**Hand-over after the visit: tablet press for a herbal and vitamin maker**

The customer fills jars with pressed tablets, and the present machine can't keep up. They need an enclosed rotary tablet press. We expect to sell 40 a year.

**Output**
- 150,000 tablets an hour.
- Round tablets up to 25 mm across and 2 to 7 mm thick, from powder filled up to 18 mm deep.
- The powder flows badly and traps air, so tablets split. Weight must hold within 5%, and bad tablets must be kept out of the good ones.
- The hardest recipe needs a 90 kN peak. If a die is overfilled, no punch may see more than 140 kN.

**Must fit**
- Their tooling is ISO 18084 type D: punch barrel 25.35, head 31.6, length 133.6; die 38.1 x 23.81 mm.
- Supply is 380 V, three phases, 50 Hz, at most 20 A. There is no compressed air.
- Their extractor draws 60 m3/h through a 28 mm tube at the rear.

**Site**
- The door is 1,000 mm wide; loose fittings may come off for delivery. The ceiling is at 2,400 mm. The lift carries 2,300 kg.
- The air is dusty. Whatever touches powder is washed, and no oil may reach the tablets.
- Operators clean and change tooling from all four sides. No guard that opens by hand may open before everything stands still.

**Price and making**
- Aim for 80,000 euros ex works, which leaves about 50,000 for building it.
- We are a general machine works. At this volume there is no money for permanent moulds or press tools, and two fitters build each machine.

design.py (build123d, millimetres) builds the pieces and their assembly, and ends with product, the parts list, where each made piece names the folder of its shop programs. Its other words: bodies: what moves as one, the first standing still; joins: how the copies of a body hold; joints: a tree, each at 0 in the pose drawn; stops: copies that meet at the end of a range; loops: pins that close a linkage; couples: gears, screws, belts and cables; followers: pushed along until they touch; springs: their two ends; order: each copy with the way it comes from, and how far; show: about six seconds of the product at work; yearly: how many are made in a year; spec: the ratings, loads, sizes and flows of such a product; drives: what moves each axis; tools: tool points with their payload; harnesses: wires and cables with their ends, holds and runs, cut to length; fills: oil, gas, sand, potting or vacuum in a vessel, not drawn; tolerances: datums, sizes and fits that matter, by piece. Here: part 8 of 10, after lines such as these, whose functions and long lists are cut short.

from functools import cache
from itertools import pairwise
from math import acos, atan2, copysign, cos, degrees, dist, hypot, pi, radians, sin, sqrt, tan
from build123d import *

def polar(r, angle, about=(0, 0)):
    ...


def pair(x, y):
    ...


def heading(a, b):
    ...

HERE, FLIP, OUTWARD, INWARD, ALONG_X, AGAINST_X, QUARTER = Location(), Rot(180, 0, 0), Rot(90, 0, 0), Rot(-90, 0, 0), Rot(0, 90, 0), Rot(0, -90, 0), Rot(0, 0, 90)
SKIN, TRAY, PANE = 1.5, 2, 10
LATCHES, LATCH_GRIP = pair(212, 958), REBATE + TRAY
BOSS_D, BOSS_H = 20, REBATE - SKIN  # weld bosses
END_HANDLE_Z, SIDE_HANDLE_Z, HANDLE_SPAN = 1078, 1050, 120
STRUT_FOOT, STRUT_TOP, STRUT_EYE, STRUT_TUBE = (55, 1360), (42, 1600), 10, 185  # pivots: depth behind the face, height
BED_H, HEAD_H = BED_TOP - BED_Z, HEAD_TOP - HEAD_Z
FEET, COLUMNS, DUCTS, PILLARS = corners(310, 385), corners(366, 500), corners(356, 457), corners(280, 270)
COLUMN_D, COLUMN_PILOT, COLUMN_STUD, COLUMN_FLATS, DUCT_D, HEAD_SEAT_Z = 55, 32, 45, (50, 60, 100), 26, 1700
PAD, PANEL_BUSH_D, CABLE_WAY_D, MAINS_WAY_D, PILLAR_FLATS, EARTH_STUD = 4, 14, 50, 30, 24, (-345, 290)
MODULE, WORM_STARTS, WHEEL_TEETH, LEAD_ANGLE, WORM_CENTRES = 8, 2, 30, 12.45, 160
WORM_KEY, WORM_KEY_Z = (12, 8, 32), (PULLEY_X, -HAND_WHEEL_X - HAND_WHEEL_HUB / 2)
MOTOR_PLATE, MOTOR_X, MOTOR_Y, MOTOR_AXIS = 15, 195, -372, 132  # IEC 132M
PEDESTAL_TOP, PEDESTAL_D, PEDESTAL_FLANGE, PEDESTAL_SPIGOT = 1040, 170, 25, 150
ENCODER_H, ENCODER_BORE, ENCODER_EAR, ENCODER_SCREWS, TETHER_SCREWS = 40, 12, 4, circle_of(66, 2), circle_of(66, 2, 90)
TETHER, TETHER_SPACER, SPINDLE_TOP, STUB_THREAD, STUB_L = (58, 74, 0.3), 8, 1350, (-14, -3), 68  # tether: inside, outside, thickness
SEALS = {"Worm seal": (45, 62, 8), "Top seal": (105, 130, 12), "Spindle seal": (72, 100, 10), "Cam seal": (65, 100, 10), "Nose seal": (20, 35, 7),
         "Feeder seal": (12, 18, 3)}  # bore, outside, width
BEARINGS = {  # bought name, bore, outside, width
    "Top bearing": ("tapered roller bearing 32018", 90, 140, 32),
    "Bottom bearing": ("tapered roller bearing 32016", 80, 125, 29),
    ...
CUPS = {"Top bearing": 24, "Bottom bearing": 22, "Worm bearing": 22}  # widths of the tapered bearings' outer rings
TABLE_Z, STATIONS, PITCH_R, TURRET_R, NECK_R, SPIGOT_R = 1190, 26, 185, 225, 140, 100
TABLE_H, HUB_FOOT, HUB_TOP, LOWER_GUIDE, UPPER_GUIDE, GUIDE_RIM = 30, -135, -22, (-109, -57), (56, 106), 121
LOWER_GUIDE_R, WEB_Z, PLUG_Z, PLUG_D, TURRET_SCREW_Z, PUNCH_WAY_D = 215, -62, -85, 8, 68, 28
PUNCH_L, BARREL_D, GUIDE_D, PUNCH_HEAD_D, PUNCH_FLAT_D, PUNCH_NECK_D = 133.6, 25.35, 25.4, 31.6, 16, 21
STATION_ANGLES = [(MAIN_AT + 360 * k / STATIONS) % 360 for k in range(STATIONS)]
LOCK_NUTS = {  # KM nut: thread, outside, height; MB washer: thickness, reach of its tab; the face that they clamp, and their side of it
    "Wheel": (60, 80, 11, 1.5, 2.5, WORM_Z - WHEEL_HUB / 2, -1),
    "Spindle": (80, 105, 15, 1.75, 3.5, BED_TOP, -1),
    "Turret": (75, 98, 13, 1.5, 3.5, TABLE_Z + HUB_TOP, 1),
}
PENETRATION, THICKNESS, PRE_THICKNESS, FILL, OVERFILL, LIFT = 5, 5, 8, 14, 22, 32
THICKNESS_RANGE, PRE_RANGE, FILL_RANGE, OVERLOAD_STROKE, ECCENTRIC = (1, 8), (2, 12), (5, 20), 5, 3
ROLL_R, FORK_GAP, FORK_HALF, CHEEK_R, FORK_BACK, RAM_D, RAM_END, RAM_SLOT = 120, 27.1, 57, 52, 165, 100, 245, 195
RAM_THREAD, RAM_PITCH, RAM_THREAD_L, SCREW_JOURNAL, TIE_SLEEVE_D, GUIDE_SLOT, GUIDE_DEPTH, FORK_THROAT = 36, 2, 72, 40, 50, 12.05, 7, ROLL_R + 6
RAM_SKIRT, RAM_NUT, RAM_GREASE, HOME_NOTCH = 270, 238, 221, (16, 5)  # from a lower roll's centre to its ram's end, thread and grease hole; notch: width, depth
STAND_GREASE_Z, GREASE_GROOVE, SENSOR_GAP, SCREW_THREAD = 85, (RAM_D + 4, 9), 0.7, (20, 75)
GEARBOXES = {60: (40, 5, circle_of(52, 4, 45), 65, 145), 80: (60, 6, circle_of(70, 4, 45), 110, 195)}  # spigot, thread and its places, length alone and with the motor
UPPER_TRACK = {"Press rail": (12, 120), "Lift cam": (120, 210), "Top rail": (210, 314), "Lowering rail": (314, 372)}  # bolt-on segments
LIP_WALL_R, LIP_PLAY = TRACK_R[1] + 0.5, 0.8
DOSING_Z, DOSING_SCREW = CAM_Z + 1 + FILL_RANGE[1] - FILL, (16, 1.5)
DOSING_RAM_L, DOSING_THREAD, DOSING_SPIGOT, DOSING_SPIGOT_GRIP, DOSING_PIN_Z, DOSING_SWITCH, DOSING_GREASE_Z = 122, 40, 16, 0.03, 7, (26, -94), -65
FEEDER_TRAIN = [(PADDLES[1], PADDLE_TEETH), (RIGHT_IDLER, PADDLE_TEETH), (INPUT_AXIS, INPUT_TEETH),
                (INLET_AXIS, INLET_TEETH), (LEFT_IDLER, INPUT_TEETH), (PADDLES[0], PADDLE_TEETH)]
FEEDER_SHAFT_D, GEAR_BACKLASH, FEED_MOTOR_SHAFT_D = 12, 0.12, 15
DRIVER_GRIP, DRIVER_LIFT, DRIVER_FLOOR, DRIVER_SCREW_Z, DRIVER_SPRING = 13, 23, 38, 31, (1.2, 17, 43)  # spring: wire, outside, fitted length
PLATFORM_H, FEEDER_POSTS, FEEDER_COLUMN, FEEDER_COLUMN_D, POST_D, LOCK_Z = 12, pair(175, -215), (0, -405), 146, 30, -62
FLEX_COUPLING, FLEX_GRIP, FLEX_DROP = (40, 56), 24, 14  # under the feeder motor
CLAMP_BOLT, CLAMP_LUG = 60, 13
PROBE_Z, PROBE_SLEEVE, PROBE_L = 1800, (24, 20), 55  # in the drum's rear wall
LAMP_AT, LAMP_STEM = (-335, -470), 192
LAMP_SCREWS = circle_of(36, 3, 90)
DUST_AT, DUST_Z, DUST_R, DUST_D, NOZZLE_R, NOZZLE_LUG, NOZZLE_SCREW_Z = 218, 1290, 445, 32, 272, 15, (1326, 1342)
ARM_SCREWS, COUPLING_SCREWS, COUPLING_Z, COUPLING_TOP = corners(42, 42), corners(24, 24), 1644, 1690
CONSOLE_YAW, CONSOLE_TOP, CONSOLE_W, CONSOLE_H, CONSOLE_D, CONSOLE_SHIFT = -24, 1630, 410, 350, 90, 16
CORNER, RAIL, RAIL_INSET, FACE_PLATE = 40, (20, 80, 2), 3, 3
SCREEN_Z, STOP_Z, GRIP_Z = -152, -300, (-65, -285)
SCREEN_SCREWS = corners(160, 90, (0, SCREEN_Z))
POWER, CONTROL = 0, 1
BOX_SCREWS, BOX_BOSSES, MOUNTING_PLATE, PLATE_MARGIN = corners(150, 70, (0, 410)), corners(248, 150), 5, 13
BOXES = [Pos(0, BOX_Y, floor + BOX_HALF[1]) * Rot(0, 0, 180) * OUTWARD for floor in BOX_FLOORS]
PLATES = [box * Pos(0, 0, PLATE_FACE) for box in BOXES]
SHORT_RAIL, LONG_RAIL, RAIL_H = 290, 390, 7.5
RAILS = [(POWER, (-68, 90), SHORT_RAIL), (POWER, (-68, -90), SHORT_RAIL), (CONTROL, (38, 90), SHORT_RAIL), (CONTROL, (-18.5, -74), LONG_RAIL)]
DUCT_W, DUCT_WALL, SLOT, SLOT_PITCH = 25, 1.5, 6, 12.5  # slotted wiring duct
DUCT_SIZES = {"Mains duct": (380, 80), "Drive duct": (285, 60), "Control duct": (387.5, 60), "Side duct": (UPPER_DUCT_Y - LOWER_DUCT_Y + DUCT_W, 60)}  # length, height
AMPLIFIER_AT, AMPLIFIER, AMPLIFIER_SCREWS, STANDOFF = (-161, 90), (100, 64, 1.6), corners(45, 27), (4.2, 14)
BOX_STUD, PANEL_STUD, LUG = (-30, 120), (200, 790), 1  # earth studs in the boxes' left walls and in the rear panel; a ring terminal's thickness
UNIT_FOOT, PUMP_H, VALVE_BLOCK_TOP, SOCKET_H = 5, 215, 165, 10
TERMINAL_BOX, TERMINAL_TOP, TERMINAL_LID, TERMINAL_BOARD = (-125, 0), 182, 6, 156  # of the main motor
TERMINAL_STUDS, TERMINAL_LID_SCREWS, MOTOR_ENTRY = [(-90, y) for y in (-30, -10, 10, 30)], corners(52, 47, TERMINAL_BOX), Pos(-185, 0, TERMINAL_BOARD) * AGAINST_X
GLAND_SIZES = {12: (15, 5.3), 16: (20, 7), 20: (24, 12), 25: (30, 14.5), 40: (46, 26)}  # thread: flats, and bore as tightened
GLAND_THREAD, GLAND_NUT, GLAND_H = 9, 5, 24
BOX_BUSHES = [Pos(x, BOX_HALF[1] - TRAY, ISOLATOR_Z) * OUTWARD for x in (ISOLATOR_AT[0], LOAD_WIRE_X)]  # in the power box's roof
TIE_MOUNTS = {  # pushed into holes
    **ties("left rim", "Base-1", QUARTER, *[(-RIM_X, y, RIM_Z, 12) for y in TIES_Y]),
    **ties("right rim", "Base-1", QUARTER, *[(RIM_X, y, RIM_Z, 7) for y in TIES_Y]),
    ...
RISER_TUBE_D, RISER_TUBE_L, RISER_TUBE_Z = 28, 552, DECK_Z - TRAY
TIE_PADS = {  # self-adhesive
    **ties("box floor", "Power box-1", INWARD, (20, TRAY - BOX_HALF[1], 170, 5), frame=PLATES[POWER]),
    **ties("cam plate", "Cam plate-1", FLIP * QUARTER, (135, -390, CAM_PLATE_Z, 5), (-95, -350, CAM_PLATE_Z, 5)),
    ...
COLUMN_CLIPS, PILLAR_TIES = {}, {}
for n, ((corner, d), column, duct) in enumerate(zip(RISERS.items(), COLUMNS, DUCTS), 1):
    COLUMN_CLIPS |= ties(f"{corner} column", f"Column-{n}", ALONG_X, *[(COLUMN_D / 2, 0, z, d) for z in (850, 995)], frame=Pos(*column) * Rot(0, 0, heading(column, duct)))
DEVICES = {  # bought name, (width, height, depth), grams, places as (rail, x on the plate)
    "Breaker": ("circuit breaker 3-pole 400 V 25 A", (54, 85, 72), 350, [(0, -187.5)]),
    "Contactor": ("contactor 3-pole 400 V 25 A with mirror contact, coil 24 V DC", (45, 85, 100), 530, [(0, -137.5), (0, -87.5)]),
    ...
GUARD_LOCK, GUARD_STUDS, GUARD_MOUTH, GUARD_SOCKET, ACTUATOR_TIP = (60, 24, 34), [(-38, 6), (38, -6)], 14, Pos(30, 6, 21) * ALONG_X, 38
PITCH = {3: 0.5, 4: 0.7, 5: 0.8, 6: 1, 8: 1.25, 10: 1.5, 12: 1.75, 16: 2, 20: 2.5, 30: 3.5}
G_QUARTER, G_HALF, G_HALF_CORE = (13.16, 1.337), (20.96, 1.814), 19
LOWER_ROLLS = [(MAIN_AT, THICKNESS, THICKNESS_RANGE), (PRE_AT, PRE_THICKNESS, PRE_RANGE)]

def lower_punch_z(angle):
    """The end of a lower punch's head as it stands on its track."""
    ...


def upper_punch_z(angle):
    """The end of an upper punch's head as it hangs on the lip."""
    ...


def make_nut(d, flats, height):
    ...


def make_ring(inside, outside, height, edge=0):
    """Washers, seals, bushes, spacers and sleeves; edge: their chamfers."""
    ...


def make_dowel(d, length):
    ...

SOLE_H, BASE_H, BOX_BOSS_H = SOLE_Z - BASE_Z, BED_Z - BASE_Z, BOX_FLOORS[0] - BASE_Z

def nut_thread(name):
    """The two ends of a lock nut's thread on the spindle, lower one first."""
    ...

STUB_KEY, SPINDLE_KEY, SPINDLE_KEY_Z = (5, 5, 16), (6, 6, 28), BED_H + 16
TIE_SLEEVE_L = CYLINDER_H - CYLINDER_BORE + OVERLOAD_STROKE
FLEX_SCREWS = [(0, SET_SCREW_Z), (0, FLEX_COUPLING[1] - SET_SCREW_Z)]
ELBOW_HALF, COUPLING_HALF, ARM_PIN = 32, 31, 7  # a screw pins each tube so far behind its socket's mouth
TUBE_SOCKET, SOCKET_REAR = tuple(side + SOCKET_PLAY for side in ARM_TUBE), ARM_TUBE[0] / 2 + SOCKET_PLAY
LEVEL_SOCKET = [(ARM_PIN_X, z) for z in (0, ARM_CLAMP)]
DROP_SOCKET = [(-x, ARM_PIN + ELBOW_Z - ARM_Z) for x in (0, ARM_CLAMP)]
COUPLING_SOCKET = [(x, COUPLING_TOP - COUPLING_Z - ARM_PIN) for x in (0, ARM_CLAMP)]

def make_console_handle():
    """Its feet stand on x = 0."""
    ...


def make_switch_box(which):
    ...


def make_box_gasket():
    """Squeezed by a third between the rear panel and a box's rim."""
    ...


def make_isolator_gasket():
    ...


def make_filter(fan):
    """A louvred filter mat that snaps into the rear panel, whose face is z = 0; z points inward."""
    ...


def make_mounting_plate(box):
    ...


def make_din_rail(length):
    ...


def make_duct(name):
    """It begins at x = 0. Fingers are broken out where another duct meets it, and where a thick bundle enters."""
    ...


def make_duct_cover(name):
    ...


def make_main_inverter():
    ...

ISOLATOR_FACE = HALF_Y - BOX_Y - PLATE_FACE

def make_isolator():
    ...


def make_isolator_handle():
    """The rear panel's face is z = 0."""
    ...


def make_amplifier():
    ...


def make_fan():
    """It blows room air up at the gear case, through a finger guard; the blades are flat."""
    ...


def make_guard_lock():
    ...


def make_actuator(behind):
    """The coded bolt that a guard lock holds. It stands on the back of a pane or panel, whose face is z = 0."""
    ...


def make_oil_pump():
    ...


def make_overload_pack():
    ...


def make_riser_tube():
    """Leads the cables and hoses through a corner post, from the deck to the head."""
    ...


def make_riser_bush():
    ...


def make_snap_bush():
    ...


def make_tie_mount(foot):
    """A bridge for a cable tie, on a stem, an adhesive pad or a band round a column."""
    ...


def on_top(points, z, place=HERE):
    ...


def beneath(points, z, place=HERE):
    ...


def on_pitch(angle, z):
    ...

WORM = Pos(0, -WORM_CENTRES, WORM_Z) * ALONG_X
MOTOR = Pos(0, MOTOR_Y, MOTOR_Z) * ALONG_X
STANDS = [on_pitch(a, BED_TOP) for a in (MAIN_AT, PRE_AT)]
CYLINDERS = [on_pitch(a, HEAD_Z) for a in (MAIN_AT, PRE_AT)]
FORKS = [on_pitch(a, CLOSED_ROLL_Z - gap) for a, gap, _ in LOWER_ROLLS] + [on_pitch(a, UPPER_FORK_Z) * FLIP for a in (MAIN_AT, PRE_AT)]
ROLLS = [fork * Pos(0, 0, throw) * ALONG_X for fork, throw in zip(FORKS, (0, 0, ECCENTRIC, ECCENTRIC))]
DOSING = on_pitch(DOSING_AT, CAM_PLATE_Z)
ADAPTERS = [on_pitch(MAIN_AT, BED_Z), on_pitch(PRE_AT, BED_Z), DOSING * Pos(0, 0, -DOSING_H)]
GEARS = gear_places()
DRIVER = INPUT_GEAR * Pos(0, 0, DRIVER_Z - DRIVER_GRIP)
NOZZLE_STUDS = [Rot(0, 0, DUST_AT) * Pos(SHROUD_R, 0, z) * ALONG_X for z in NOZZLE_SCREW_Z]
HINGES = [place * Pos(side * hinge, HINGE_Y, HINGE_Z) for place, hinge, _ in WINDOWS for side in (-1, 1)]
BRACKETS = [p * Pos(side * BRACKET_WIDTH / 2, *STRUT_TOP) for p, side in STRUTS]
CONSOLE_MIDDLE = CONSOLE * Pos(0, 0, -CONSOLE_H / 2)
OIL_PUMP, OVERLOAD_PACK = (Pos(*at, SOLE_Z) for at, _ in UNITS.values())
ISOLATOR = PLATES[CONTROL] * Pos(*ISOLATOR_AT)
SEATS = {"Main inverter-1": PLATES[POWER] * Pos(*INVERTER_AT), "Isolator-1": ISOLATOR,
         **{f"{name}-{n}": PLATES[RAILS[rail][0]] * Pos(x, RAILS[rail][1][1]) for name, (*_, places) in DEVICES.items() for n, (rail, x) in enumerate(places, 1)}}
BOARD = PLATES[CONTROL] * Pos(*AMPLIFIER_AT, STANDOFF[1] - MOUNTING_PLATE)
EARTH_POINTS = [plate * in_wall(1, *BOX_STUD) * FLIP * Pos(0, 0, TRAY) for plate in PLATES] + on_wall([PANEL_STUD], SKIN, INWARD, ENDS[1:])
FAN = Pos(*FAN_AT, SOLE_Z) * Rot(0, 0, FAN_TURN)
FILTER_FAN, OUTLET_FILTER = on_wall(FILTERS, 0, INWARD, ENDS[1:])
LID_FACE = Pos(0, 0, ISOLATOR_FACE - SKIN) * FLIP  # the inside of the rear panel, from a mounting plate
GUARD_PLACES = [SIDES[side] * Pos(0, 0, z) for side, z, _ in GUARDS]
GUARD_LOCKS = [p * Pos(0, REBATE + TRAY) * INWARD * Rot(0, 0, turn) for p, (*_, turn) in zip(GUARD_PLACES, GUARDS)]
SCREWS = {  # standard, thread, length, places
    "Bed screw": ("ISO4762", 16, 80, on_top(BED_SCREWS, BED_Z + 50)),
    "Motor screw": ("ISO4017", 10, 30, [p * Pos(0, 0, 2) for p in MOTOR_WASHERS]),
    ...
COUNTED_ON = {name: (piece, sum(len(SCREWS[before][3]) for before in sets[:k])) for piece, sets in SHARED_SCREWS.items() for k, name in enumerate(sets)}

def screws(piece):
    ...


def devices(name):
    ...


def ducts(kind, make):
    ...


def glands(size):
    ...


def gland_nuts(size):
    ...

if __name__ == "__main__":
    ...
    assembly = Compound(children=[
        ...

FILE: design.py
        CONSOLE_MIDDLE * Pos(RAIL_INSET - CONSOLE_W / 2, 0) * make_console_handle(),  # Console handle-1

        BOXES[POWER] * make_switch_box(POWER),  # Power box-1
        BOXES[CONTROL] * make_switch_box(CONTROL),  # Control box-1
        PLATES[POWER] * Pos(0, 0, -MOUNTING_PLATE) * make_mounting_plate(POWER),  # Power plate-1
        PLATES[CONTROL] * Pos(0, 0, -MOUNTING_PLATE) * make_mounting_plate(CONTROL),  # Control plate-1
        *[PLATES[box] * Pos(*at) * make_din_rail(length) for box, at, length in RAILS if length == SHORT_RAIL],  # Short rail
        *[PLATES[box] * Pos(*at) * make_din_rail(length) for box, at, length in RAILS if length == LONG_RAIL],  # Long rail
        *ducts("Mains duct", make_duct),  # Mains duct
        *ducts("Mains duct", make_duct_cover),  # Mains duct cover
        *ducts("Drive duct", make_duct),  # Drive duct
        *ducts("Drive duct", make_duct_cover),  # Drive duct cover
        *ducts("Control duct", make_duct),  # Control duct
        *ducts("Control duct", make_duct_cover),  # Control duct cover
        *ducts("Side duct", make_duct),  # Side duct
        *ducts("Side duct", make_duct_cover),  # Side duct cover
        SEATS["Main inverter-1"] * make_main_inverter(),  # Main inverter-1
        ISOLATOR * make_isolator(),  # Isolator-1
        ISOLATOR * Pos(0, 0, ISOLATOR_FACE) * make_isolator_handle(),  # Isolator handle-1
        *devices("Breaker"),  # Breaker
        *devices("Contactor"),  # Contactor
        *devices("Feeder inverter"),  # Feeder inverter
        *devices("Power supply"),  # Power supply
        *devices("Terminal row"),  # Terminal row
        *devices("Controller"),  # Controller
        *devices("Safety relay"),  # Safety relay
        *devices("Stepper driver"),  # Stepper driver
        *devices("Branch breaker"),  # Branch breaker
        *devices("Pump starter"),  # Pump starter
        *devices("Fuse module"),  # Fuse module
        *devices("Link row"),  # Link row
        *devices("Earth row"),  # Earth row
        *[p * make_ring(3, *STANDOFF) for p in on_top(AMPLIFIER_SCREWS, -STANDOFF[1], BOARD)],  # Standoff
        BOARD * make_amplifier(),  # Amplifier board-1
        FILTER_FAN * make_filter(True),  # Filter fan-1
        OUTLET_FILTER * make_filter(False),  # Outlet filter-1
        *[plate * LID_FACE * make_box_gasket() for plate in PLATES],  # Box gasket
        ISOLATOR * LID_FACE * make_isolator_gasket(),  # Isolator gasket-1
        FAN * make_fan(),  # Gear fan-1
        *[p * make_guard_lock() for p in GUARD_LOCKS],  # Guard lock
        *[p * make_dowel(4, 12) for lock in GUARD_LOCKS for p in on_top(GUARD_STUDS, -TRAY, lock)],  # Guard stud
        *[p * make_nut(4, 7, 3.2) for lock in GUARD_LOCKS for p in on_top(GUARD_STUDS, UNIT_FOOT, lock)],  # Guard nut
        *[p * INWARD * make_actuator(PANE) for p in GUARD_PLACES[:-1]],  # Window actuator
        GUARD_PLACES[-1] * INWARD * make_actuator(SKIN),  # Panel actuator-1
        GUARD_PLACES[-1] * INWARD * make_dowel(5, 10),  # Actuator stud-1
        OIL_PUMP * make_oil_pump(),  # Oil pump-1
        OVERLOAD_PACK * make_overload_pack(),  # Overload pack-1

        *glands(12),  # Gland M12
        *gland_nuts(12),  # Gland nut M12
        *glands(16),  # Gland M16
        *gland_nuts(16),  # Gland nut M16
        *glands(20),  # Gland M20
        *gland_nuts(20),  # Gland nut M20
        *glands(25),  # Gland M25
        *gland_nuts(25),  # Gland nut M25
        *glands(40),  # Gland M40
        *gland_nuts(40),  # Gland nut M40
        *[PLATES[POWER] * p * make_snap_bush() for p in BOX_BUSHES],  # Duct grommet
        *[p * make_riser_tube() for p in on_top(DUCTS, RISER_TUBE_Z)],  # Riser tube
        *[p * make_riser_bush() for p in beneath(DUCTS, RISER_TUBE_Z) + on_top(DUCTS, RISER_TUBE_Z + RISER_TUBE_L)],  # Riser bush
        *[place * make_tie_mount("stem") for _, place, _ in TIE_MOUNTS.values()],  # Tie mount
        *[place * make_tie_mount("pad") for _, place, _ in TIE_PADS.values()],  # Tie pad
        *[place * make_tie_mount("band") for _, place, _ in COLUMN_CLIPS.values()],  # Column clip
        *[p * Pos(0, 0, -sheet) * make_dowel(6, 12) for p, sheet in zip(EARTH_POINTS, (TRAY, TRAY, SKIN))],  # Earth stud
        *[p * Pos(0, 0, lug) * make_nut(6, 10, 5.2) for studs, lug in ((EARTH_POINTS, LUG), (NOZZLE_STUDS, NOZZLE_LUG)) for p in studs],  # Nut M6

        *screws("Bed screw"),  # Bed screw
        *screws("Motor screw"),  # Motor screw
        *screws("Motor plate screw"),  # Motor plate screw
        *screws("Tension screw"),  # Tension screw
        *screws("Socket screw M8x35"),  # Socket screw M8x35
        *screws("Socket screw M8x20"),  # Socket screw M8x20
        *screws("Socket screw M12x40"),  # Socket screw M12x40
        *screws("Socket screw M8x30"),  # Socket screw M8x30
        *screws("Set screw M8x16"),  # Set screw M8x16
        *screws("Bearing cover screw"),  # Bearing cover screw
        *screws("Socket screw M3x8"),  # Socket screw M3x8
        *screws("Tether screw"),  # Tether screw
        *screws("Encoder set screw"),  # Encoder set screw
        *screws("Socket screw M6x20"),  # Socket screw M6x20
        *screws("Sleeve screw"),  # Sleeve screw
        *screws("Drive set screw"),  # Drive set screw
        *screws("Pedestal screw"),  # Pedestal screw
        *screws("Guide screw"),  # Guide screw
        *screws("Socket screw M8x25"),  # Socket screw M8x25
        *screws("Roll pin screw"),  # Roll pin screw
        *screws("Socket screw M5x16"),  # Socket screw M5x16
        *screws("Socket screw M6x25"),  # Socket screw M6x25
        *screws("Socket screw M10x45"),  # Socket screw M10x45
        *screws("Turret screw"),  # Turret screw
        *screws("Grease plug"),  # Grease plug
        *screws("Socket screw M12x80"),  # Socket screw M12x80
        *screws("Button screw M8x20"),  # Button screw M8x20
        *screws("Set screw M8x10"),  # Set screw M8x10
        *screws("Sole screw"),  # Sole screw
        *screws("Gear cover screw"),  # Gear cover screw
        *screws("Button screw M4x12"),  # Button screw M4x12
        *screws("Inlet screw"),  # Inlet screw
        *screws("Scraper screw"),  # Scraper screw
        *screws("Feeder motor screw"),  # Feeder motor screw
        *screws("Solenoid screw"),  # Solenoid screw
        *screws("Gate set screw"),  # Gate set screw
        *screws("Button screw M6x16"),  # Button screw M6x16
        *screws("Socket screw M6x12"),  # Socket screw M6x12
        *screws("Button screw M5x6"),  # Button screw M5x6
        *screws("Button screw M5x10"),  # Button screw M5x10
        *screws("Socket screw M4x12"),  # Socket screw M4x12
        *screws("Button screw M6x25"),  # Button screw M6x25
        *screws("Button screw M6x10"),  # Button screw M6x10
        *screws("Hinge leaf screw"),  # Hinge leaf screw
        *screws("Handle screw"),  # Handle screw
        *screws("Bracket screw"),  # Bracket screw
        *screws("Touch panel screw"),  # Touch panel screw
        *screws("Box screw"),  # Box screw
    ])


# The product

IRON, DUCTILE, STEEL, C45, ALLOY, TOOL = "cast iron GJL-300", "ductile iron GJS-600", "mild steel S235", "steel C45", "alloy steel 42CrMo4", "tool steel D2"
STAINLESS, WETTED, BRONZE, ALUMINIUM = "stainless steel 304", "stainless steel 316L", "bronze CuSn12", "aluminium 6061-T6"
ARM_PAINT, PANE_TINT = "#b4b5b0 paint", "clear #a8dfea"


def made(material, finish, *names, **more):
    return {name: {"folder": name.lower().replace(" ", "_"), "material": material, "finish": finish, **more} for name in names}


def bought(what, material, finish, grams, *threads, **more):
    return {"bought": what, "material": material, "finish": finish, "grams": grams, **({"threads": list(threads)} if threads else {}), **more}


def thread(male, d, start, end, at=(0, 0), pitch=None, axis="Z"):
    ends = [{"X": [h, *at], "Y": [at[0], h, at[1]], "Z": [*at, h]}[axis] for h in (start, end)]
    return {"male": male, "d": d, "pitch": pitch or PITCH[d], "from": ends[0], "to": ends[1]}


def bearing_rings():
    rings = {}
    for name, (what, bore, outside, width) in BEARINGS.items():
        grams = 0.0046 * (outside**2 - bore**2) * width
        for part, share in zip(("inner", "outer"), (0.75, 0.25) if name in CUPS else (0.3, 0.7)):
            rings[f"{name} {part}"] = {"bought": what} if what.startswith("BEARING") else bought(what, "bearing steel 100Cr6", "steel", round(grams * share))
    return rings


MAIN_MOTOR = "induction motor IEC 132M B3, 380 V 7500 W 1450 rpm"
SETTING_MOTOR = "closed-loop stepper gear motor 24 V 2 A 50 W with encoder and planetary 80 gearbox 256:1, 120 N m"
DOSING_MOTOR = "closed-loop stepper gear motor 24 V 2 A 50 W with encoder and planetary 60 gearbox 64:1, 40 N m"
THRUST_BEARING = "cylindrical roller thrust bearing 81208"
FEEDER_MOTOR = "gear motor 380 V 120 W, 90 square, 12.5:1, 108 rpm, 9 N m"
TURRET_ENCODER = "hollow-shaft encoder 58, bore 12, 24 V 1 W, 2600 pulses and index"
SOLENOID = "bistable rotary solenoid actuator 24 V 12 W, 52 degrees, with plug"
STRUT = "gas spring 8/18, stroke 90, 200 N, with eyes"
BUTTERFLY = "powder butterfly valve, 3 inch clamp end, with ball lever"
LAMP, LATCH, SCREEN = "LED signal lamp 24 V 5 W on stem", "quarter-turn wing latch, grip 16", "touch panel 12 inch 24 V 20 W"
BASE_JOINT, CONSOLE_JOINT = "support arm 45/60 swivel base with friction brake", "support arm 45/60 swivel coupling with friction brake"
STOP_SWITCH, MAIN_SWITCH = "emergency stop switch 22 mm, latching", "lockable isolator switch 3-pole 400 V 32 A"

pieces = {
    **made(IRON, "grey paint", "Base", threads=[thread(False, 20, 0, SOLE_H - PAD, at) for at in FEET]),
    **made(IRON, "grey paint", "Pedestal", "Gear case", "Cam post"),
    **made(DUCTILE, "grey paint", "Head", "Roll stand"),
    **made(DUCTILE, "grey paint", "Bed", threads=[thread(False, d, BED_H - deep, BED_H, at) for d, deep, places in ((30, 52, COLUMNS), (12, 26, PILLARS)) for at in places]),
    **made(C45, "blackened steel", "Column", threads=[thread(True, 30, -COLUMN_STUD, -7)]),
    **made(STEEL, "zinc steel", "Deck pillar", threads=[thread(True, 12, -20, -4)]),
    **made(STEEL, "zinc steel", "Motor plate", "Motor adapter", "Dosing adapter", "Cam plate", "Tension block", "Bearing cover", "Power plate", "Control plate"),
    **made(STAINLESS, "stainless steel", "Worm shim", "Ejection shim", "Post shim", "Sleeve spring"),
    **made("stainless steel 420", "stainless steel", "Drive sleeve"),
    **made(STAINLESS, "stainless steel", "Encoder stub", threads=[thread(True, 8, *STUB_THREAD)]),
    **made("stainless spring steel 301", "stainless steel", "Encoder tether", flexible=True),
    **made("card", "#7d8f6a plastic", "Case gasket"),  # oil-proof gasket paper
    **made("brass C360", "brass", "Oiler"),
    **made(IRON, "blackened steel", "Motor pulley", "Worm pulley", "Hand wheel", "Worm cap", "Dosing housing"),
    **made(ALLOY, "steel", "Worm"),
    **made(BRONZE, "bronze", "Worm wheel", "Fill cam", "Fill cam lip", "Underfill lip", "Entry rail", "Bridge rail", "Lowering cam", "Fork key", "Dosing bush", "Feeder sole"),
    **made("PTFE", "white plastic", "Scraper blade"),
    **made("silicone", "white rubber", "Gear gasket"),
    **made(ALLOY, "steel", "Spindle", threads=[thread(True, d, *nut_thread(name), pitch=2) for name, (d, *_) in LOCK_NUTS.items()]),
    **made(ALLOY, "steel", "Roll pin", "Eccentric pin", "Ejection cam", "Dosing cam", "Loading plug", "Upper cam", *UPPER_TRACK, "Roll cylinder", "Tie sleeve", "Roll spindle"),
    **made(DUCTILE, "nickel", "Lower guide", "Upper guide"),
    **made("stainless steel 420", "stainless steel", "Die table"),
    **made(TOOL, "steel", "Die", "Pressure roll"),
    **made("tool steel S7", "steel", "Upper punch", "Lower punch"),
    **made("PA6 cast", "white plastic", "Drag plug"),
    **made(ALLOY, "blackened steel", "Roll fork", threads=[thread(False, RAM_THREAD, -RAM_NUT, RAM_THREAD_L - RAM_NUT, pitch=2)]),
    **made(ALLOY, "blackened steel", "Upper fork", threads=[thread(False, RAM_THREAD, -RAM_END, RAM_THREAD_L - RAM_END, pitch=2)]),
    **made(ALLOY, "steel", "Roll screw", threads=[thread(True, RAM_THREAD, *SCREW_THREAD, pitch=2)]),
    **made(ALLOY, "blackened steel", "Tie bolt", threads=[thread(True, RAM_THREAD, -TIE_SLEEVE_L - 55, -TIE_SLEEVE_L - 10, pitch=2)]),
    **made(C45, "steel", "Dosing ram", threads=[thread(False, 16, -DOSING_RAM_L, DOSING_THREAD - DOSING_RAM_L, pitch=1.5)]),
    **made(ALLOY, "steel", "Dosing screw", threads=[thread(True, 16, 12, 52, pitch=1.5)]),
    **made(C45, "steel", "Ram spacer"),
    **made(C45, "nickel", "Small gear", "Large gear", "Inlet gear"),
    **made(STAINLESS, "stainless steel", "Platform", threads=[thread(False, 12, 0, PLATFORM_H, at) for at in FEEDER_POSTS]),
    **made(STAINLESS, "stainless steel", "Levelling pin", threads=[thread(True, 12, 3, PLATFORM_H - 0.5)]),
    **made(ALUMINIUM, "aluminium", "Feeder body", "Gear cover"),
    **made(ALUMINIUM, "dark grey anodised aluminium", "Inlet housing"),
    **made("acrylic", "clear", "Feeder lid", "Chute lid", "Dust nozzle"),
    **made(WETTED, "stainless steel", "Paddle", "Inlet paddle", "Paddle shaft", "Idler shaft", "Input shaft", "Inlet shaft", "Scraper", "Takeoff blade",
           "Chute", "Chute divider", "Reject spout", "Reject gate"),
    **made(WETTED, "polished stainless steel", "Hopper drum", "Hopper rim", "Hopper flange", "Hopper cone", "Hopper lid"),
    **made(STAINLESS, "stainless steel", "Feeder post", "Feeder column", "Drive shaft", "Motor hood", "Hood side", "Chute collar", "Chute stand", "Upper shroud", "Shroud post",
           "Rear shroud", "Drip lip",
           "Head cover", "Lower shroud", "Shroud lip", "Deck collar", "Dust pipe", "Pipe hanger", "Riser tube", "Hinge block", "Hinge leaf", "Strut bracket", "Pane sleeve", "Bracket sleeve", "Cover foot"),
    **made(STAINLESS, "brushed stainless steel", "Deck", "Ceiling", "Roof", "Roof hatch", "Corner cover", "Post liner", "Front panel", "Rear panel", "Side panel"),
    **made("acrylic", PANE_TINT, "End pane", "Right pane", "Left pane"),
    **made("foam", "white rubber", "End gasket", "Right gasket", "Left gasket"),  # soft EPDM sponge, 2 kPa when squeezed, so that the struts alone shut the window
    **made("foam", "black rubber", "Box gasket", "Isolator gasket"),
    **made("aluminium 6063-T6", ARM_PAINT, "Arm tube", "Drop tube"),
    **made("aluminium 6063-T6", "aluminium", "Console top", "Console bottom", "Console left", "Console right"),
    **made("aluminium 5052-H32", "aluminium", "Console front", "Console back"),
    **made("acetal (POM)", "black plastic", "Console corner"),
    **made("steel DC01", "light grey paint", "Power box", "Control box"),
    **made("FR4", "green plastic", "Amplifier board"),

    **{COUNTED_ON.get(name, [name])[0]: {"bought": f"{standard} M{d}x{length}"} for name, (standard, d, length, _) in SCREWS.items()},
    **{name: {"bought": what} for name, what in {
        "Foot nut": "ISO4035 M20", "Column washer": "ISO7089 M30", "Column nut": "ISO4032 M30", "Turret dowel": "ISO2338 10x60", "Hinge pin": "ISO2338 6x90",
        "Tie seal": "ORING 37x2", "Cap seal": "ORING 96x2.5", "Bed dowel": "ISO2338 12x60", "Dowel 10x40": "ISO2338 10x40",
        "Dosing pin": "ISO2338 5x30", "Scraper pin": "ISO2338 3x10", "Plate washer": "ISO7089 M12", "Foot washer": "ISO7089 M10", "Tension nut": "ISO4035 M10",
        "Oiler nut": "ISO4035 M12", "Sensor nut": "ISO4035 M8x1", "Standoff": "STANDOFF M3x14", "Guard stud": "STUD M4x12", "Actuator stud": "STUD M5x10", "Guard nut": "ISO4032 M4",
        "Nozzle stud": "STUD M6x25", "Earth stud": "STUD M6x12", "Nut M6": "ISO4032 M6", "Terminal nut": "ISO4032 M5"}.items()},
    **{name: bought(what, "spring steel", "blackened steel", grams, flexible=True) for name, (what, grams) in {
        "Steady circlip": ("circlip DIN 471 50x2", 10), "Cam circlip": ("snap ring clip SB 95 x 2.5", 22), "Roll circlip": ("snap ring clip SW 110 x 2.5", 32)}.items()},
    **{name: bought(f"shaft seal {d}x{outside}x{width}", "rubber FKM" if d < 20 else "rubber NBR", "black rubber", round((outside**2 - d**2) * width * 0.0014, 1))
       for name, (d, outside, width) in SEALS.items()},
    **bearing_rings(),
    **{name: bought(f"parallel key DIN 6885 A {w}x{h}x{length}", C45, "steel", round(w * h * length * 0.0075, 1)) for name, (w, h, length) in {
        "Motor key": (10, 8, 50), "Worm key": WORM_KEY, "Wheel key": (18, 11, 63), "Turret key": (22, 14, 90), "Gear key": (4, 4, 10),
        "Stub key": STUB_KEY, "Spindle key": SPINDLE_KEY}.items()},
    **{f"{name} nut": bought(f"lock nut KM{d // 5} M{d}x2", C45, "steel", round((outside**2 - d**2) * height * 0.0056), thread(False, d, 0, height, pitch=2))
       for name, (d, outside, height, *_) in LOCK_NUTS.items()},
    **{f"{name} tab washer": bought(f"tab washer MB{d // 5}", "steel DC01", "steel", round(d * thick * 0.24)) for name, (d, _, _, thick, *_) in LOCK_NUTS.items()},
    **{name: bought(what, "PC-ABS V0", "grey plastic", grams) for name, (what, _, grams, _) in DEVICES.items()},
    **{f"{name} rail": bought(f"DIN rail 35 x 7.5, {length} long", STEEL, "zinc steel", round(0.33 * length)) for name, length in (("Short", SHORT_RAIL), ("Long", LONG_RAIL))},
    **{name + part: bought(f"slotted wiring duct{part} {DUCT_W} x {height}, {length:g} long", "PVC", "grey plastic", round(grams * length))
       for name, (length, height) in DUCT_SIZES.items() for part, grams in (("", 0.2), (" cover", 0.065))},
    **{f"Gland M{d}": bought(f"EMC cable gland M{d}x1.5, with a seal insert to suit its cables", "brass C360", "nickel", round(0.11 * d**2), thread(True, d, -GLAND_THREAD, 0, pitch=1.5))
       for d in GLAND_SIZES},
    **{f"Gland nut M{d}": bought(f"EMC lock nut M{d}x1.5", "brass C360", "nickel", round(0.5 * d - 2), thread(False, d, 0, GLAND_NUT, pitch=1.5)) for d in GLAND_SIZES},
    "Duct grommet": bought("membrane grommet IP54 for a 26 hole in 2 mm sheet", "rubber EPDM", "black rubber", 2.5),
    "Riser bush": bought("push-in end grommet 22 x 26 for conduit", "rubber EPDM", "black rubber", 3),
    "Tie mount": bought("fir-tree clip for a cable tie and a 6.6 hole", "PA6", "black plastic", 1.6),
    "Tie pad": bought("self-adhesive cable tie mount 22 x 22", "PA6", "black plastic", 1.8),
    "Column clip": bought("band clip 55 with a saddle for a cable tie", STAINLESS, "stainless steel", 16),
    "Terminal lid": bought("terminal box lid with gasket, supplied with the IEC 132M motor", "aluminium A380", "#3d5f82 paint", 200),
    "Levelling foot": bought("damping levelling foot 110, M20, 15 kN", STEEL, "blackened steel", 1100, thread(True, 20, 30, 95)),
    "Main motor": bought(MAIN_MOTOR, "cast iron", "#3d5f82 paint", 70500, *[thread(True, 5, TERMINAL_BOARD, TERMINAL_BOARD + 10, at) for at in TERMINAL_STUDS],
                         *[thread(False, 5, TERMINAL_TOP - 12, TERMINAL_TOP, at) for at in TERMINAL_LID_SCREWS],
                         thread(False, 20, MOTOR_ENTRY.position.X, MOTOR_ENTRY.position.X + 7, (0, MOTOR_ENTRY.position.Z), 1.5, "X")),
    "Main motor shaft": bought(MAIN_MOTOR, C45, "steel", 1300),
    "Belt": bought("banded V-belt 3 x SPA 1032", "rubber CR", "black rubber", 450),
    "Port washer": bought("sealing washer DIN 7603 A 21 x 26 x 1.5", "copper", "copper", 2.4),
    "Oil plug": bought("screw plug DIN 908 G1/2", STEEL, "zinc steel", 45, thread(True, G_HALF[0], -12, 0, pitch=G_HALF[1])),
    "Oil sight": bought("oil level sight plug G1/2", ALUMINIUM, "aluminium", 14, thread(True, G_HALF[0], -10, 0, pitch=G_HALF[1])),
    "Breather": bought("filler plug with breather cap G1/2", "brass C360", "nickel", 130, thread(True, G_HALF[0], -12, 0, pitch=G_HALF[1])),
    "Waste bottle": bought("oil collecting bottle 0.5 l, neck G1/2", "HDPE", "white plastic", 60, thread(True, G_HALF[0], -12, 0, pitch=G_HALF[1])),
    "Core plug": bought("core plug DIN 443 70", "steel DC01", "zinc steel", 90),
    "Oil kerb": bought("push-in grommet 52 x 60 with a raised rim", "rubber NBR", "black rubber", 16),
    "Ram seal": bought("U-cup rod seal 100x108x6.3 with back-up ring, 400 bar", "rubber PU", "blue rubber", 10),
    "Bolt seal": bought("U-cup rod seal 50x58x6.3 with back-up ring, 400 bar", "rubber PU", "blue rubber", 5),
    "Ram wiper": bought("press-in rod wiper seal 100x108x6", "rubber PU", "blue rubber", 9),
    "Accumulator": bought("diaphragm accumulator 0.32 l, 350 bar, charged to 120, with gas valve, on a G1/2 neck of bore 14 with seal", STEEL, "black paint", 2300,
                          thread(True, G_HALF[0], -10, 0, pitch=G_HALF[1])),
    "Grease nipple": bought("grease nipple DIN 71412 A M8x1", STEEL, "zinc steel", 5, thread(True, 8, -5.5, 0, pitch=1)),
    "Oil fitting": bought("push-in fitting 4 mm, M6", "brass C360", "nickel", 7, thread(True, 6, -5, 0)),
    "Cylinder elbow": bought("banjo fitting G1/4 to 8L, 315 bar", STEEL, "zinc steel", 85, thread(True, G_QUARTER[0], -10, 0, pitch=G_QUARTER[1])),
    "Home sensor": bought("inductive sensor M8x1, 24 V 0.2 W, with M8 plug", STAINLESS, "stainless steel", 12, thread(True, 8, 0, 35, pitch=1)),
    "Encoder": bought(TURRET_ENCODER, "aluminium A380", "black paint", 230, *[thread(False, 3, 0, ENCODER_EAR, at) for at in ENCODER_SCREWS]),
    "Tether spacer": bought("spacer sleeve 3.2 x 6 x 8", STAINLESS, "stainless steel", 1.3),
    "Feeder pin": bought("stainless dowel pin ISO 2338 8 m6 x 16", STAINLESS, "stainless steel", 6.3),
    "Encoder hub": bought(TURRET_ENCODER, STAINLESS, "stainless steel", 70, thread(False, 4, ENCODER_BORE / 2, 13, (0, ENCODER_H + 5), axis="Y")),
    "Lower seal": bought("punch wiper seal, D tooling", "rubber PU", "white rubber", 2),
    "Upper seal": bought("punch oil seal, D tooling", "rubber NBR", "black rubber", 2),
    "Drip cup": bought("punch drip cup, D tooling", "silicone", "white rubber", 2),
    "Drag band": bought("elastic retainer band 380 x 10 x 4, 95 Shore A, with a hook clasp", "rubber PU", "black rubber", 60),
    "Deck seal": bought("split lip seal 430x470x12, dry running, 5 m/s", "rubber PU", "white rubber", 300),
    "Die lock screw": bought("cone-point die lock screw ISO 4027 M10x20", ALLOY, "blackened steel", 9, thread(True, 10, -16.25, 0)),
    "Setting motor": bought(SETTING_MOTOR, STEEL, "black paint", 4200, *[thread(False, 6, -15, 0, at) for at in GEARBOXES[80][2]]),
    "Setting motor shaft": bought(SETTING_MOTOR, C45, "steel", 150),
    "Dosing motor": bought(DOSING_MOTOR, STEEL, "black paint", 2200, *[thread(False, 5, -12.5, 0, at) for at in GEARBOXES[60][2]]),
    "Dosing motor shaft": bought(DOSING_MOTOR, C45, "steel", 70),
    "Thrust bearing inner": bought(THRUST_BEARING, "bearing steel 100Cr6", "steel", 90),
    "Thrust bearing outer": bought(THRUST_BEARING, "bearing steel 100Cr6", "steel", 170),
    "Load cell": bought("ring load cell 200 kN, 100 x 25, 10 V 2 mV/V", "stainless steel 17-4PH", "stainless steel", 1200),
    "Star knob": bought("star knob 63 with stud M10x62", STAINLESS, "polished stainless steel", 240, thread(True, 10, -62, -35)),
    "Lid knob": bought("star knob 32 with stud M5x16", STAINLESS, "polished stainless steel", 65, thread(True, 5, -16, 0)),
    "Lock knob": bought("clamp knob 50 with long neck, M8x12", "PA6-GF30", "black plastic", 90, thread(True, 8, -12, 0)),
    "Feeder motor": bought(FEEDER_MOTOR, "aluminium A380", "grey paint", 4600),
    "Feeder motor shaft": bought(FEEDER_MOTOR, C45, "steel", 90),
    "Drive coupling": bought("metal bellows coupling 40 x 56, keyed bores 15, 18 N m, 1.5 degrees", ALUMINIUM, "aluminium", 140,
                             *[thread(False, 5, FEED_MOTOR_SHAFT_D / 2, FLEX_COUPLING[0] / 2, at, axis="Y") for at in FLEX_SCREWS]),
    "Scraper plunger": bought("spring plunger M4x9 with pin, stroke 2, 4 to 10 N, with locking patch", STAINLESS, "stainless steel", 0.8, thread(True, 4, 1, 10)),
    "Ferrule": bought("weld ferrule 3 inch, ISO 2852", WETTED, "polished stainless steel", 130),
    "Clamp front": bought("bolted clamp 3 inch, ISO 2852, plain half", STAINLESS, "polished stainless steel", 350),
    "Clamp back": bought("bolted clamp 3 inch, ISO 2852, tapped half", STAINLESS, "polished stainless steel", 350, *[thread(False, 6, -CLAMP_LUG, -1, at, axis="Y") for at in pair(CLAMP_BOLT, 0)]),
    "Clamp gasket": bought("clamp gasket 3 inch, ISO 2852", "silicone", "white rubber", 5),
    "Valve body": bought(BUTTERFLY, WETTED, "polished stainless steel", 650),
    "Valve disc": bought(BUTTERFLY, WETTED, "polished stainless steel", 140, thread(True, 6, -85, -74.4, (65, 0))),
    "Ball knob": bought("ball knob 28, M6", "bakelite", "black plastic", 15, thread(False, 6, 1, 13.6)),
    "Sleeve": bought("silicone sleeve 70 x 76", "silicone", "white rubber", 80),
    "Level sensor": bought("powder level sensor amplifier 24 V 1 W, M12 nose", "PBT-GF30", "black plastic", 90, thread(True, 12, -9, 0, pitch=1)),
    "Level probe": bought("capacitive level probe M18x1, 24 V 0.5 W, with M8 socket", "PBT-GF30", "black plastic", 45, thread(True, 18, 0, PROBE_SLEEVE[1], pitch=1)),
    "Probe sleeve": bought("weld-in sleeve M18x1, 24 x 20", WETTED, "stainless steel", 32, thread(False, 18, 0, PROBE_SLEEVE[1], pitch=1)),
    "Loader socket": bought("panel socket 4-pin 24 V with cap, M12", "brass C360", "nickel", 60, thread(True, 12, -9, 0, pitch=1)),
    "Lamp stem": bought(LAMP, ALUMINIUM, "aluminium", 380, *[thread(False, 4, 0, 12, at) for at in LAMP_SCREWS], thread(True, 42, LAMP_STEM, LAMP_STEM + 8, pitch=1.5)),
    "Fitting nut": bought("panel nut M12x1", "brass C360", "nickel", 8, thread(False, 12, 0, 6, pitch=1)),
    "Lamp lens": bought(LAMP, "PC", "#3ff0dc plastic", 110, thread(False, 42, 0, 8, pitch=1.5)),
    "Gate solenoid": bought(SOLENOID, STEEL, "zinc steel", 280),
    "Solenoid plug": bought(SOLENOID, "PA6-GF30", "black plastic", 40),
    "Solenoid shaft": bought(SOLENOID, STAINLESS, "steel", 11),
    "Grommet": bought("push-in cable grommet 5 x 9 for 2 mm sheet", "rubber EPDM", "black rubber", 1),
    "Dust hose": bought("clear suction hose 27 x 32", "silicone", "clear", 70),
    "Eye plug": bought("blanking screw plug M20 with flat head", STAINLESS, "stainless steel", 58, thread(True, 20, -22, 0)),
    "Weld boss": bought("tapped weld boss M6, 20 x 12.5", STAINLESS, "stainless steel", 28, thread(False, 6, 0, BOSS_H)),
    "Weld spacer": bought("weld spacer 6.6 x 20 x 12.5", STAINLESS, "stainless steel", 28),
    "Panel pin": bought("headed weld pin 8 x 35", STAINLESS, "stainless steel", 17),
    "Panel bush": bought("rubber bush for an 8 pin in a 14 hole, 18 long", "rubber NBR", "black rubber", 2),
    "Latch body": bought(LATCH, "zinc", "black paint", 45, thread(True, 22, -LATCH_GRIP, 0, pitch=1.5)),
    "Latch nut": bought("panel nut M22x1.5", STEEL, "zinc steel", 10, thread(False, 22, 0, 5, pitch=1.5)),
    "Latch cam": bought("flat latch cam 45, square 8", STEEL, "zinc steel", 28),
    "Latch wing": bought(LATCH, "zinc", "black paint", 75, thread(False, 6, -LATCH_GRIP - 3.5, -8)),
    "Window handle": bought("bow handle 120, M6", "PA6-GF30", "black plastic", 70, *[thread(False, 6, -17, 0, at, axis="Y") for at in pair(HANDLE_SPAN / 2, 0)]),
    "Strut tube": bought(STRUT, STAINLESS, "stainless steel", 130),
    "Strut rod": bought(STRUT, STAINLESS, "chrome", 70),
    "Shoulder screw": bought("shoulder screw ISO 7379 8x10 M6", STAINLESS, "stainless steel", 11, thread(True, 6, -STRUT_EYE - 9.5, -STRUT_EYE)),
    "Arm foot": bought(BASE_JOINT, "aluminium A380", ARM_PAINT, 450),
    "Swivel elbow": bought(BASE_JOINT, "aluminium A380", ARM_PAINT, 700, *[thread(False, 8, SOCKET_REAR, ELBOW_HALF, at, axis="Y") for at in LEVEL_SOCKET]),
    "End elbow": bought("support arm 45/60 elbow", "aluminium A380", ARM_PAINT, 600,
                        *[thread(False, 8, -ELBOW_HALF, -SOCKET_REAR, at, axis="Y") for at in LEVEL_SOCKET + DROP_SOCKET]),
    "Coupling": bought(CONSOLE_JOINT, "aluminium A380", ARM_PAINT, 250,
                       *[thread(False, 8, SOCKET_REAR, COUPLING_HALF, at, axis="Y") for at in COUPLING_SOCKET], thread(False, 6, -34, -20, (0, 4), axis="Y")),
    "Coupling flange": bought(CONSOLE_JOINT, "aluminium A380", ARM_PAINT, 250, *[thread(False, 6, -RAIL_INSET, 11, at) for at in COUPLING_SCREWS]),
    "Clamp lever": bought("clamp lever M6x16", "zinc", "black paint", 35, thread(True, 6, -16, 0)),

    "Touch panel": bought(SCREEN, "aluminium A380", "#3c3e48 paint", 2300, *[thread(False, 4, -5.5, 0, (x, z - SCREEN_Z), axis="Y") for x, z in SCREEN_SCREWS]),
    "Touch screen": bought(SCREEN, "glass", "#eef1fb plastic", 200),
    "Stop body": bought(STOP_SWITCH, "PA6-GF30 V0", "#f0a020 plastic", 20, thread(True, 22, -16, 0, pitch=1)),
    "Stop contacts": bought("contact block 24 V 3 A, two break contacts, on a ring nut M22x1", "PA6-GF30 V0", "black plastic", 35, thread(False, 22, -14, 0, pitch=1)),
    "Stop button": bought(STOP_SWITCH, "PC", "#b01e1e plastic", 15),
    "Console handle": bought("bar handle 220, M6", ALUMINIUM, "aluminium", 190, *[thread(False, 6, -14, 0, (0, z + CONSOLE_H / 2), axis="X") for z in GRIP_Z]),
    "Main inverter": bought("inverter 380 V 7500 W with fan and safe torque off", "PC-ABS V0", "dark grey plastic", 3300),
    "Isolator": bought(MAIN_SWITCH, "PA6-GF30 V0", "yellow plastic", 350),
    "Isolator handle": bought(MAIN_SWITCH, "PA6-GF30 V0", "red plastic", 40),
    "Gear fan": bought("axial fan 172 x 51 with finger guard, 24 V 12 W, 350 m3/h", "aluminium A380", "black paint", 820),
    "Filter fan": bought("snap-in filter fan IP54, 150 x 150, 24 V 12 W, 70 m3/h", "ABS V0", "light grey plastic", 550),
    "Outlet filter": bought("snap-in outlet filter IP54, 150 x 150", "ABS V0", "light grey plastic", 200),
    "Guard lock": bought("guard-locking interlock switch 24 V 0.2 A, locked by spring, 1000 N, two channels, with M8 socket", "PBT-GF30", "yellow plastic", 110),
    **{f"{name} actuator": bought(f"coded locking bolt for the guard lock, {ACTUATOR_TIP - behind:g} long, M5", STAINLESS, "stainless steel", grams, thread(False, 5, behind, behind + 11))
       for name, behind, grams in (("Window", PANE, 12), ("Panel", SKIN, 16))},
    "Oil pump": bought("metering oil pump 24 V 30 W, 2 l, 15 bar, with level switch", "PC", "dark grey plastic", 3500),
    "Overload pack": bought("hydraulic power pack 380 V 370 W, 315 bar, with relief and dump valves and pressure sensor", STEEL, "black paint", 17000),
}

DOWN, UP, RIGHT, LEFT, FRONT, REAR = [0, 0, -1], [0, 0, 1], [1, 0, 0], [-1, 0, 0], [0, -1, 0], [0, 1, 0]


def each(name, count, first=0):
    piece, before = COUNTED_ON.get(name, (name, 0))
    return [f"{piece}-{before + first + k + 1}" for k in range(count)]


def batch(name, k, size):
    """The k-th set of so many copies."""
    return each(name, size, k * size)


def one(*names):
    return [each(name, 1)[0] for name in names]


def all_screws(*names):
    return [copy for name in names for copy in each(name, len(SCREWS[name][3]))]


def rings(name, n=1):
    return [f"{name} inner-{n}", f"{name} outer-{n}"]


def pane_sleeves(k):
    return batch("Pane sleeve", k, 4) + batch("Pane sleeve", k + len(HINGES), 2)


def actuator(k):
    """A window's locking bolt, with its sleeve and screw."""
    return [f"Window actuator-{k + 1}", f"Bracket sleeve-{2 * len(BRACKETS) + k + 1}", *batch("Actuator screw", k, 1)]


def way(place, x=0, y=0, z=0):
    """A direction of a place, in the product's frame."""
    return [round(v, 6) + 0 for v in (place * Pos(x, y, z)).position - place.position]


def put(copies, side=UP, travel=60, **more):
    return {"put": [copies] if isinstance(copies, str) else copies, "from": side, "travel": travel, **more}


def group(name, first, *steps):
    return {"group": name, "steps": [{"put": [first]}, *steps]}


def screw_in(name, k=0, size=None):
    """Steps for a set of screws: one for each direction that they come from."""
    *_, length, places = SCREWS[name]
    size, sides = size or len(places), {}
    for copy, place in zip(batch(name, k, size), places[k * size:]):
        sides.setdefault(tuple(way(place, z=1)), []).append(copy)
    return [put(copies, list(side), length + 2) for side, copies in sides.items()]


def screw_under(name, centre=(0, 0), reach=150):
    """Steps for upright screws under an overhang: each comes in sideways, toward a centre."""
    *_, length, places = SCREWS[name]
    return [{"put": [copy], "path": [way(place, z=length + 2), [*polar(reach, heading(centre, tuple(place.position))), 0]]} for copy, place in zip(all_screws(name), places)]


def joint(name, kind, on, place, axis=None, **more):
    """A joint that moves the body of the same name, on the z axis of a place unless another is given."""
    return {"name": name, "type": kind, "on": on, "moves": name, "at": list(place.position), "axis": axis or way(place, z=1), **more}


def both_ends(name, limits, *between):
    return [{"joint": name, "at": end, "between": list(between)} for end in limits]


def about(setting, limits):
    return [setting - limits[1], setting - limits[0]]


def joined(how, copies, to):
    return [[copy, to, how] for copy in copies]


def seated(name, n, shaft_copy, housing):
    return [[f"{name} inner-{n}", shaft_copy, "press"], [f"{name} outer-{n}", housing, "press"]]


# Main drive and turret
bodies = {
    "frame": ["Base-1"],
    "turret": one("Spindle", "Worm wheel", "Wheel key", "Wheel nut", "Spindle nut", "Turret key", "Turret nut", "Lower guide", "Die table", "Upper guide", "Drag band",
                  "Top bearing inner", "Bottom bearing inner", "Steady bearing inner", "Cam bearing inner", "Steady circlip", "Encoder stub", "Encoder hub", "Encoder set screw",
                  "Wheel tab washer", "Spindle tab washer", "Turret tab washer") + each("Turret dowel", 2) + all_screws("Turret screw")
    + [copy for name in ("Die", "Die lock screw", "Lower seal", "Upper seal", "Drag plug") for copy in each(name, STATIONS)],
    "worm": one("Worm", "Worm pulley", "Hand wheel") + each("Worm key", 2) + each("Worm bearing inner", 2) + each("Hub set screw", 2, 1),
    "motor": one("Main motor shaft", "Motor key", "Motor pulley", "Hub set screw"),
}
joints = [joint("turret", "hinge", "frame", Pos(0, 0, PEDESTAL_TOP)), joint("worm", "hinge", "frame", WORM), joint("motor", "hinge", "frame", MOTOR * Pos(0, 0, MOTOR_X))]
couples = [{"follows": "worm", "drive": "turret", "ratio": -WHEEL_TEETH / WORM_STARTS, "between": one("Worm", "Worm wheel")},
           {"follows": "motor", "drive": "worm", "between": one("Motor pulley", "Worm pulley"), "belt": "Belt-1"}]
joins = (seated("Top bearing", 1, "Spindle-1", "Pedestal-1") + seated("Bottom bearing", 1, "Spindle-1", "Pedestal-1")
         + seated("Steady bearing", 1, "Spindle-1", "Gear case-1") + seated("Cam bearing", 1, "Spindle-1", "Upper cam-1")
         + [j for n in (1, 2) for j in seated("Worm bearing", n, "Worm-1", "Gear case-1") + [[f"Worm seal-{n}", f"Worm cap-{n}", "press"]]]
         + joined("press", each("Turret dowel", 2), "Die table-1") + joined("press", each("Bed dowel", 2) + one("Spindle seal", "Core plug", "Oil kerb"), "Bed-1")
         + joined("press", each("Dowel 10x40", 2), "Gear case-1") + [["Dowel 10x40-3", "Pedestal-1", "press"], ["Top seal-1", "Bearing cover-1", "press"]]
         + joined("press", each("Lower seal", STATIONS), "Lower guide-1") + joined("press", each("Upper seal", STATIONS), "Upper guide-1")
         + joined("press", one("Cam seal", "Nose seal"), "Upper cam-1"))
stops, loops, followers = [], [], []

LOWER_TRACK = one("Ejection cam", "Fill cam", "Dosing cam", "Entry rail", "Bridge rail", "Loading plug") + each("Pressure roll", 2)
for n, angle in enumerate(STATION_ANGLES, 1):
    depth, height = TABLE_Z - PUNCH_L - lower_punch_z(angle), upper_punch_z(angle) - PUNCH_L - TABLE_Z
    bodies |= {f"lower punch {n}": [f"Lower punch-{n}"], f"upper punch {n}": [f"Upper punch-{n}", f"Drip cup-{n}"]}
    joints += [joint(f"lower punch {n}", "slide", "turret", on_pitch(angle, TABLE_Z + PLUG_Z), range=[round(depth - OVERFILL - 2, 1), round(depth + 0.2, 1)]),
               joint(f"upper punch {n}", "slide", "turret", on_pitch(angle, TABLE_Z + sum(UPPER_GUIDE) / 2), range=[round(-PENETRATION - LIP_PLAY - height - 0.1, 1), round(LIFT - height + 0.2, 1)])]
    followers += [{"joint": f"lower punch {n}", "between": [f"Lower punch-{n}", *LOWER_TRACK], "toward": -1},
                  {"joint": f"upper punch {n}", "between": [f"Upper punch-{n}", *one(*UPPER_TRACK)], "toward": -1}]
    joins.append([f"Drip cup-{n}", f"Upper punch-{n}", "press"])

# Rolls and settings
for n, (name, (_, setting, limits)) in enumerate(zip(("thickness", "pre-thickness"), LOWER_ROLLS), 1):
    bodies |= {name: [f"{piece}-{n}" for piece in ("Roll fork", "Roll pin", "Roll pin screw", "Roll bearing inner")],
               f"{name} screw": [f"{piece}-{n}" for piece in ("Roll screw", "Thrust bearing inner", "Roll spindle", "Spindle key", "Setting motor shaft")]}
    joints += [joint(name, "slide", "frame", STANDS[n - 1], range=about(setting, limits)), joint(f"{name} screw", "hinge", "frame", STANDS[n - 1])]
    couples.append({"follows": f"{name} screw", "drive": name, "ratio": -360 / RAM_PITCH, "between": [f"Roll screw-{n}", f"Roll fork-{n}"]})
    stops += both_ends(name, about(setting, limits), f"Roll fork-{n}", f"Guide screw-{n}")
bodies |= {"fill depth": one("Dosing cam", "Underfill lip", "Dosing ram", "Dosing pin") + all_screws("Underfill screw"),
           "fill screw": ["Dosing screw-1", "Dosing motor shaft-1"], "overload": ["Upper fork-1", "Tie bolt-1", "Tie sleeve-1", "Tie seal-1", "Roll pin screw-3"]}
joints += [joint("fill depth", "slide", "frame", DOSING, range=about(FILL, FILL_RANGE)), joint("fill screw", "hinge", "frame", ADAPTERS[2]),
           joint("overload", "slide", "frame", CYLINDERS[0], range=[0, OVERLOAD_STROKE], holds_by="load")]  # the oil holds it down with the force that is set
couples.append({"follows": "fill screw", "drive": "fill depth", "ratio": -360 / DOSING_SCREW[1], "between": one("Dosing screw", "Dosing ram")})
stops += both_ends("fill depth", about(FILL, FILL_RANGE), *one("Dosing ram", "Dosing guide screw"))
stops += both_ends("overload", [0], "Tie bolt-1", "Roll cylinder-1") + both_ends("overload", [OVERLOAD_STROKE], "Upper fork-1", "Roll cylinder-1")
joins += [["Dosing ram-1", "Dosing cam-1", "press"], ["Dosing pin-1", "Dosing ram-1", "press"], ["Dosing bush-1", "Dosing housing-1", "press"]]
joins += [[wiper, host, "press"] for wiper, host in zip(each("Ram wiper", 4), each("Roll stand", 2) + each("Roll cylinder", 2))]
for n, (name, on) in enumerate((("penetration", "overload"), ("pre-penetration", "frame")), 1):
    clamp = [f"Eccentric pin-{n}", f"Roll pin screw-{n + 2}"]
    bodies[name] = [f"Eccentric pin-{n}", f"Roll bearing inner-{n + 2}"]
    joints.append(joint(name, "hinge", on, FORKS[n + 1] * AGAINST_X, range=[0, 90], holds_by=clamp))
    stops += both_ends(name, [0, 90], *clamp)
for n, on in enumerate(("thickness", "pre-thickness", "penetration", "pre-penetration"), 1):
    bodies[f"roll {n}"] = [f"Pressure roll-{n}", f"Roll bearing outer-{n}", *batch("Roll circlip", n - 1, 2)]
    joints.append(joint(f"roll {n}", "hinge", on, ROLLS[n - 1]))
    joins += seated("Roll bearing", n, (each("Roll pin", 2) + each("Eccentric pin", 2))[n - 1], f"Pressure roll-{n}")

# Feeder, hopper and chute
FEEDER_SHAFTS = [("right paddle", "Paddle shaft-1", "Small gear-1", ["Paddle-1"]), ("right idler", "Idler shaft-1", "Small gear-2", []),
                 ("feeder", "Input shaft-1", "Large gear-1", [*one("Drive shaft", "Drive coupling", "Sleeve spring", "Feeder motor shaft"), "Stub key-1", *all_screws("Drive set screw")]),
                 ("inlet paddle", "Inlet shaft-1", "Inlet gear-1", ["Inlet paddle-1"]),
                 ("left idler", "Idler shaft-2", "Large gear-2", []), ("left paddle", "Paddle shaft-2", "Small gear-3", ["Paddle-2"])]
for k, (name, spindle, gear, carried) in enumerate(FEEDER_SHAFTS):
    bodies[name] = [spindle, gear, f"Gear key-{k + 1}", *batch("Feeder bearing inner", k, 2), *carried]
    joints.append(joint(name, "hinge", "frame", GEARS[k]))
    joins += seated("Feeder bearing", 2 * k + 1, spindle, "Gear cover-1") + seated("Feeder bearing", 2 * k + 2, spindle, "Feeder body-1")
for k, driver in ((1, 2), (0, 1), (3, 2), (4, 3), (5, 4)):
    couples.append({"follows": FEEDER_SHAFTS[k][0], "drive": FEEDER_SHAFTS[driver][0], "ratio": -FEEDER_TRAIN[driver][1] / FEEDER_TRAIN[k][1],
                    "between": [FEEDER_SHAFTS[k][2], FEEDER_SHAFTS[driver][2]]})
bodies["drive sleeve"] = one("Drive sleeve", "Sleeve screw")
joints.append(joint("drive sleeve", "slide", "feeder", DRIVER * Pos(0, 0, DRIVER_SCREW_Z), range=[0, DRIVER_LIFT]))
stops += both_ends("drive sleeve", [0], "Drive sleeve-1", "Input shaft-1") + both_ends("drive sleeve", [DRIVER_LIFT], "Sleeve screw-1", "Drive shaft-1")
springs = [{"copy": "Sleeve spring-1", "from": ["drive sleeve", list((DRIVER * Pos(0, 0, DRIVER_FLOOR)).position)],
            "to": ["feeder", list((DRIVER * Pos(0, 0, DRIVER_FLOOR + DRIVER_SPRING[2])).position)]}]
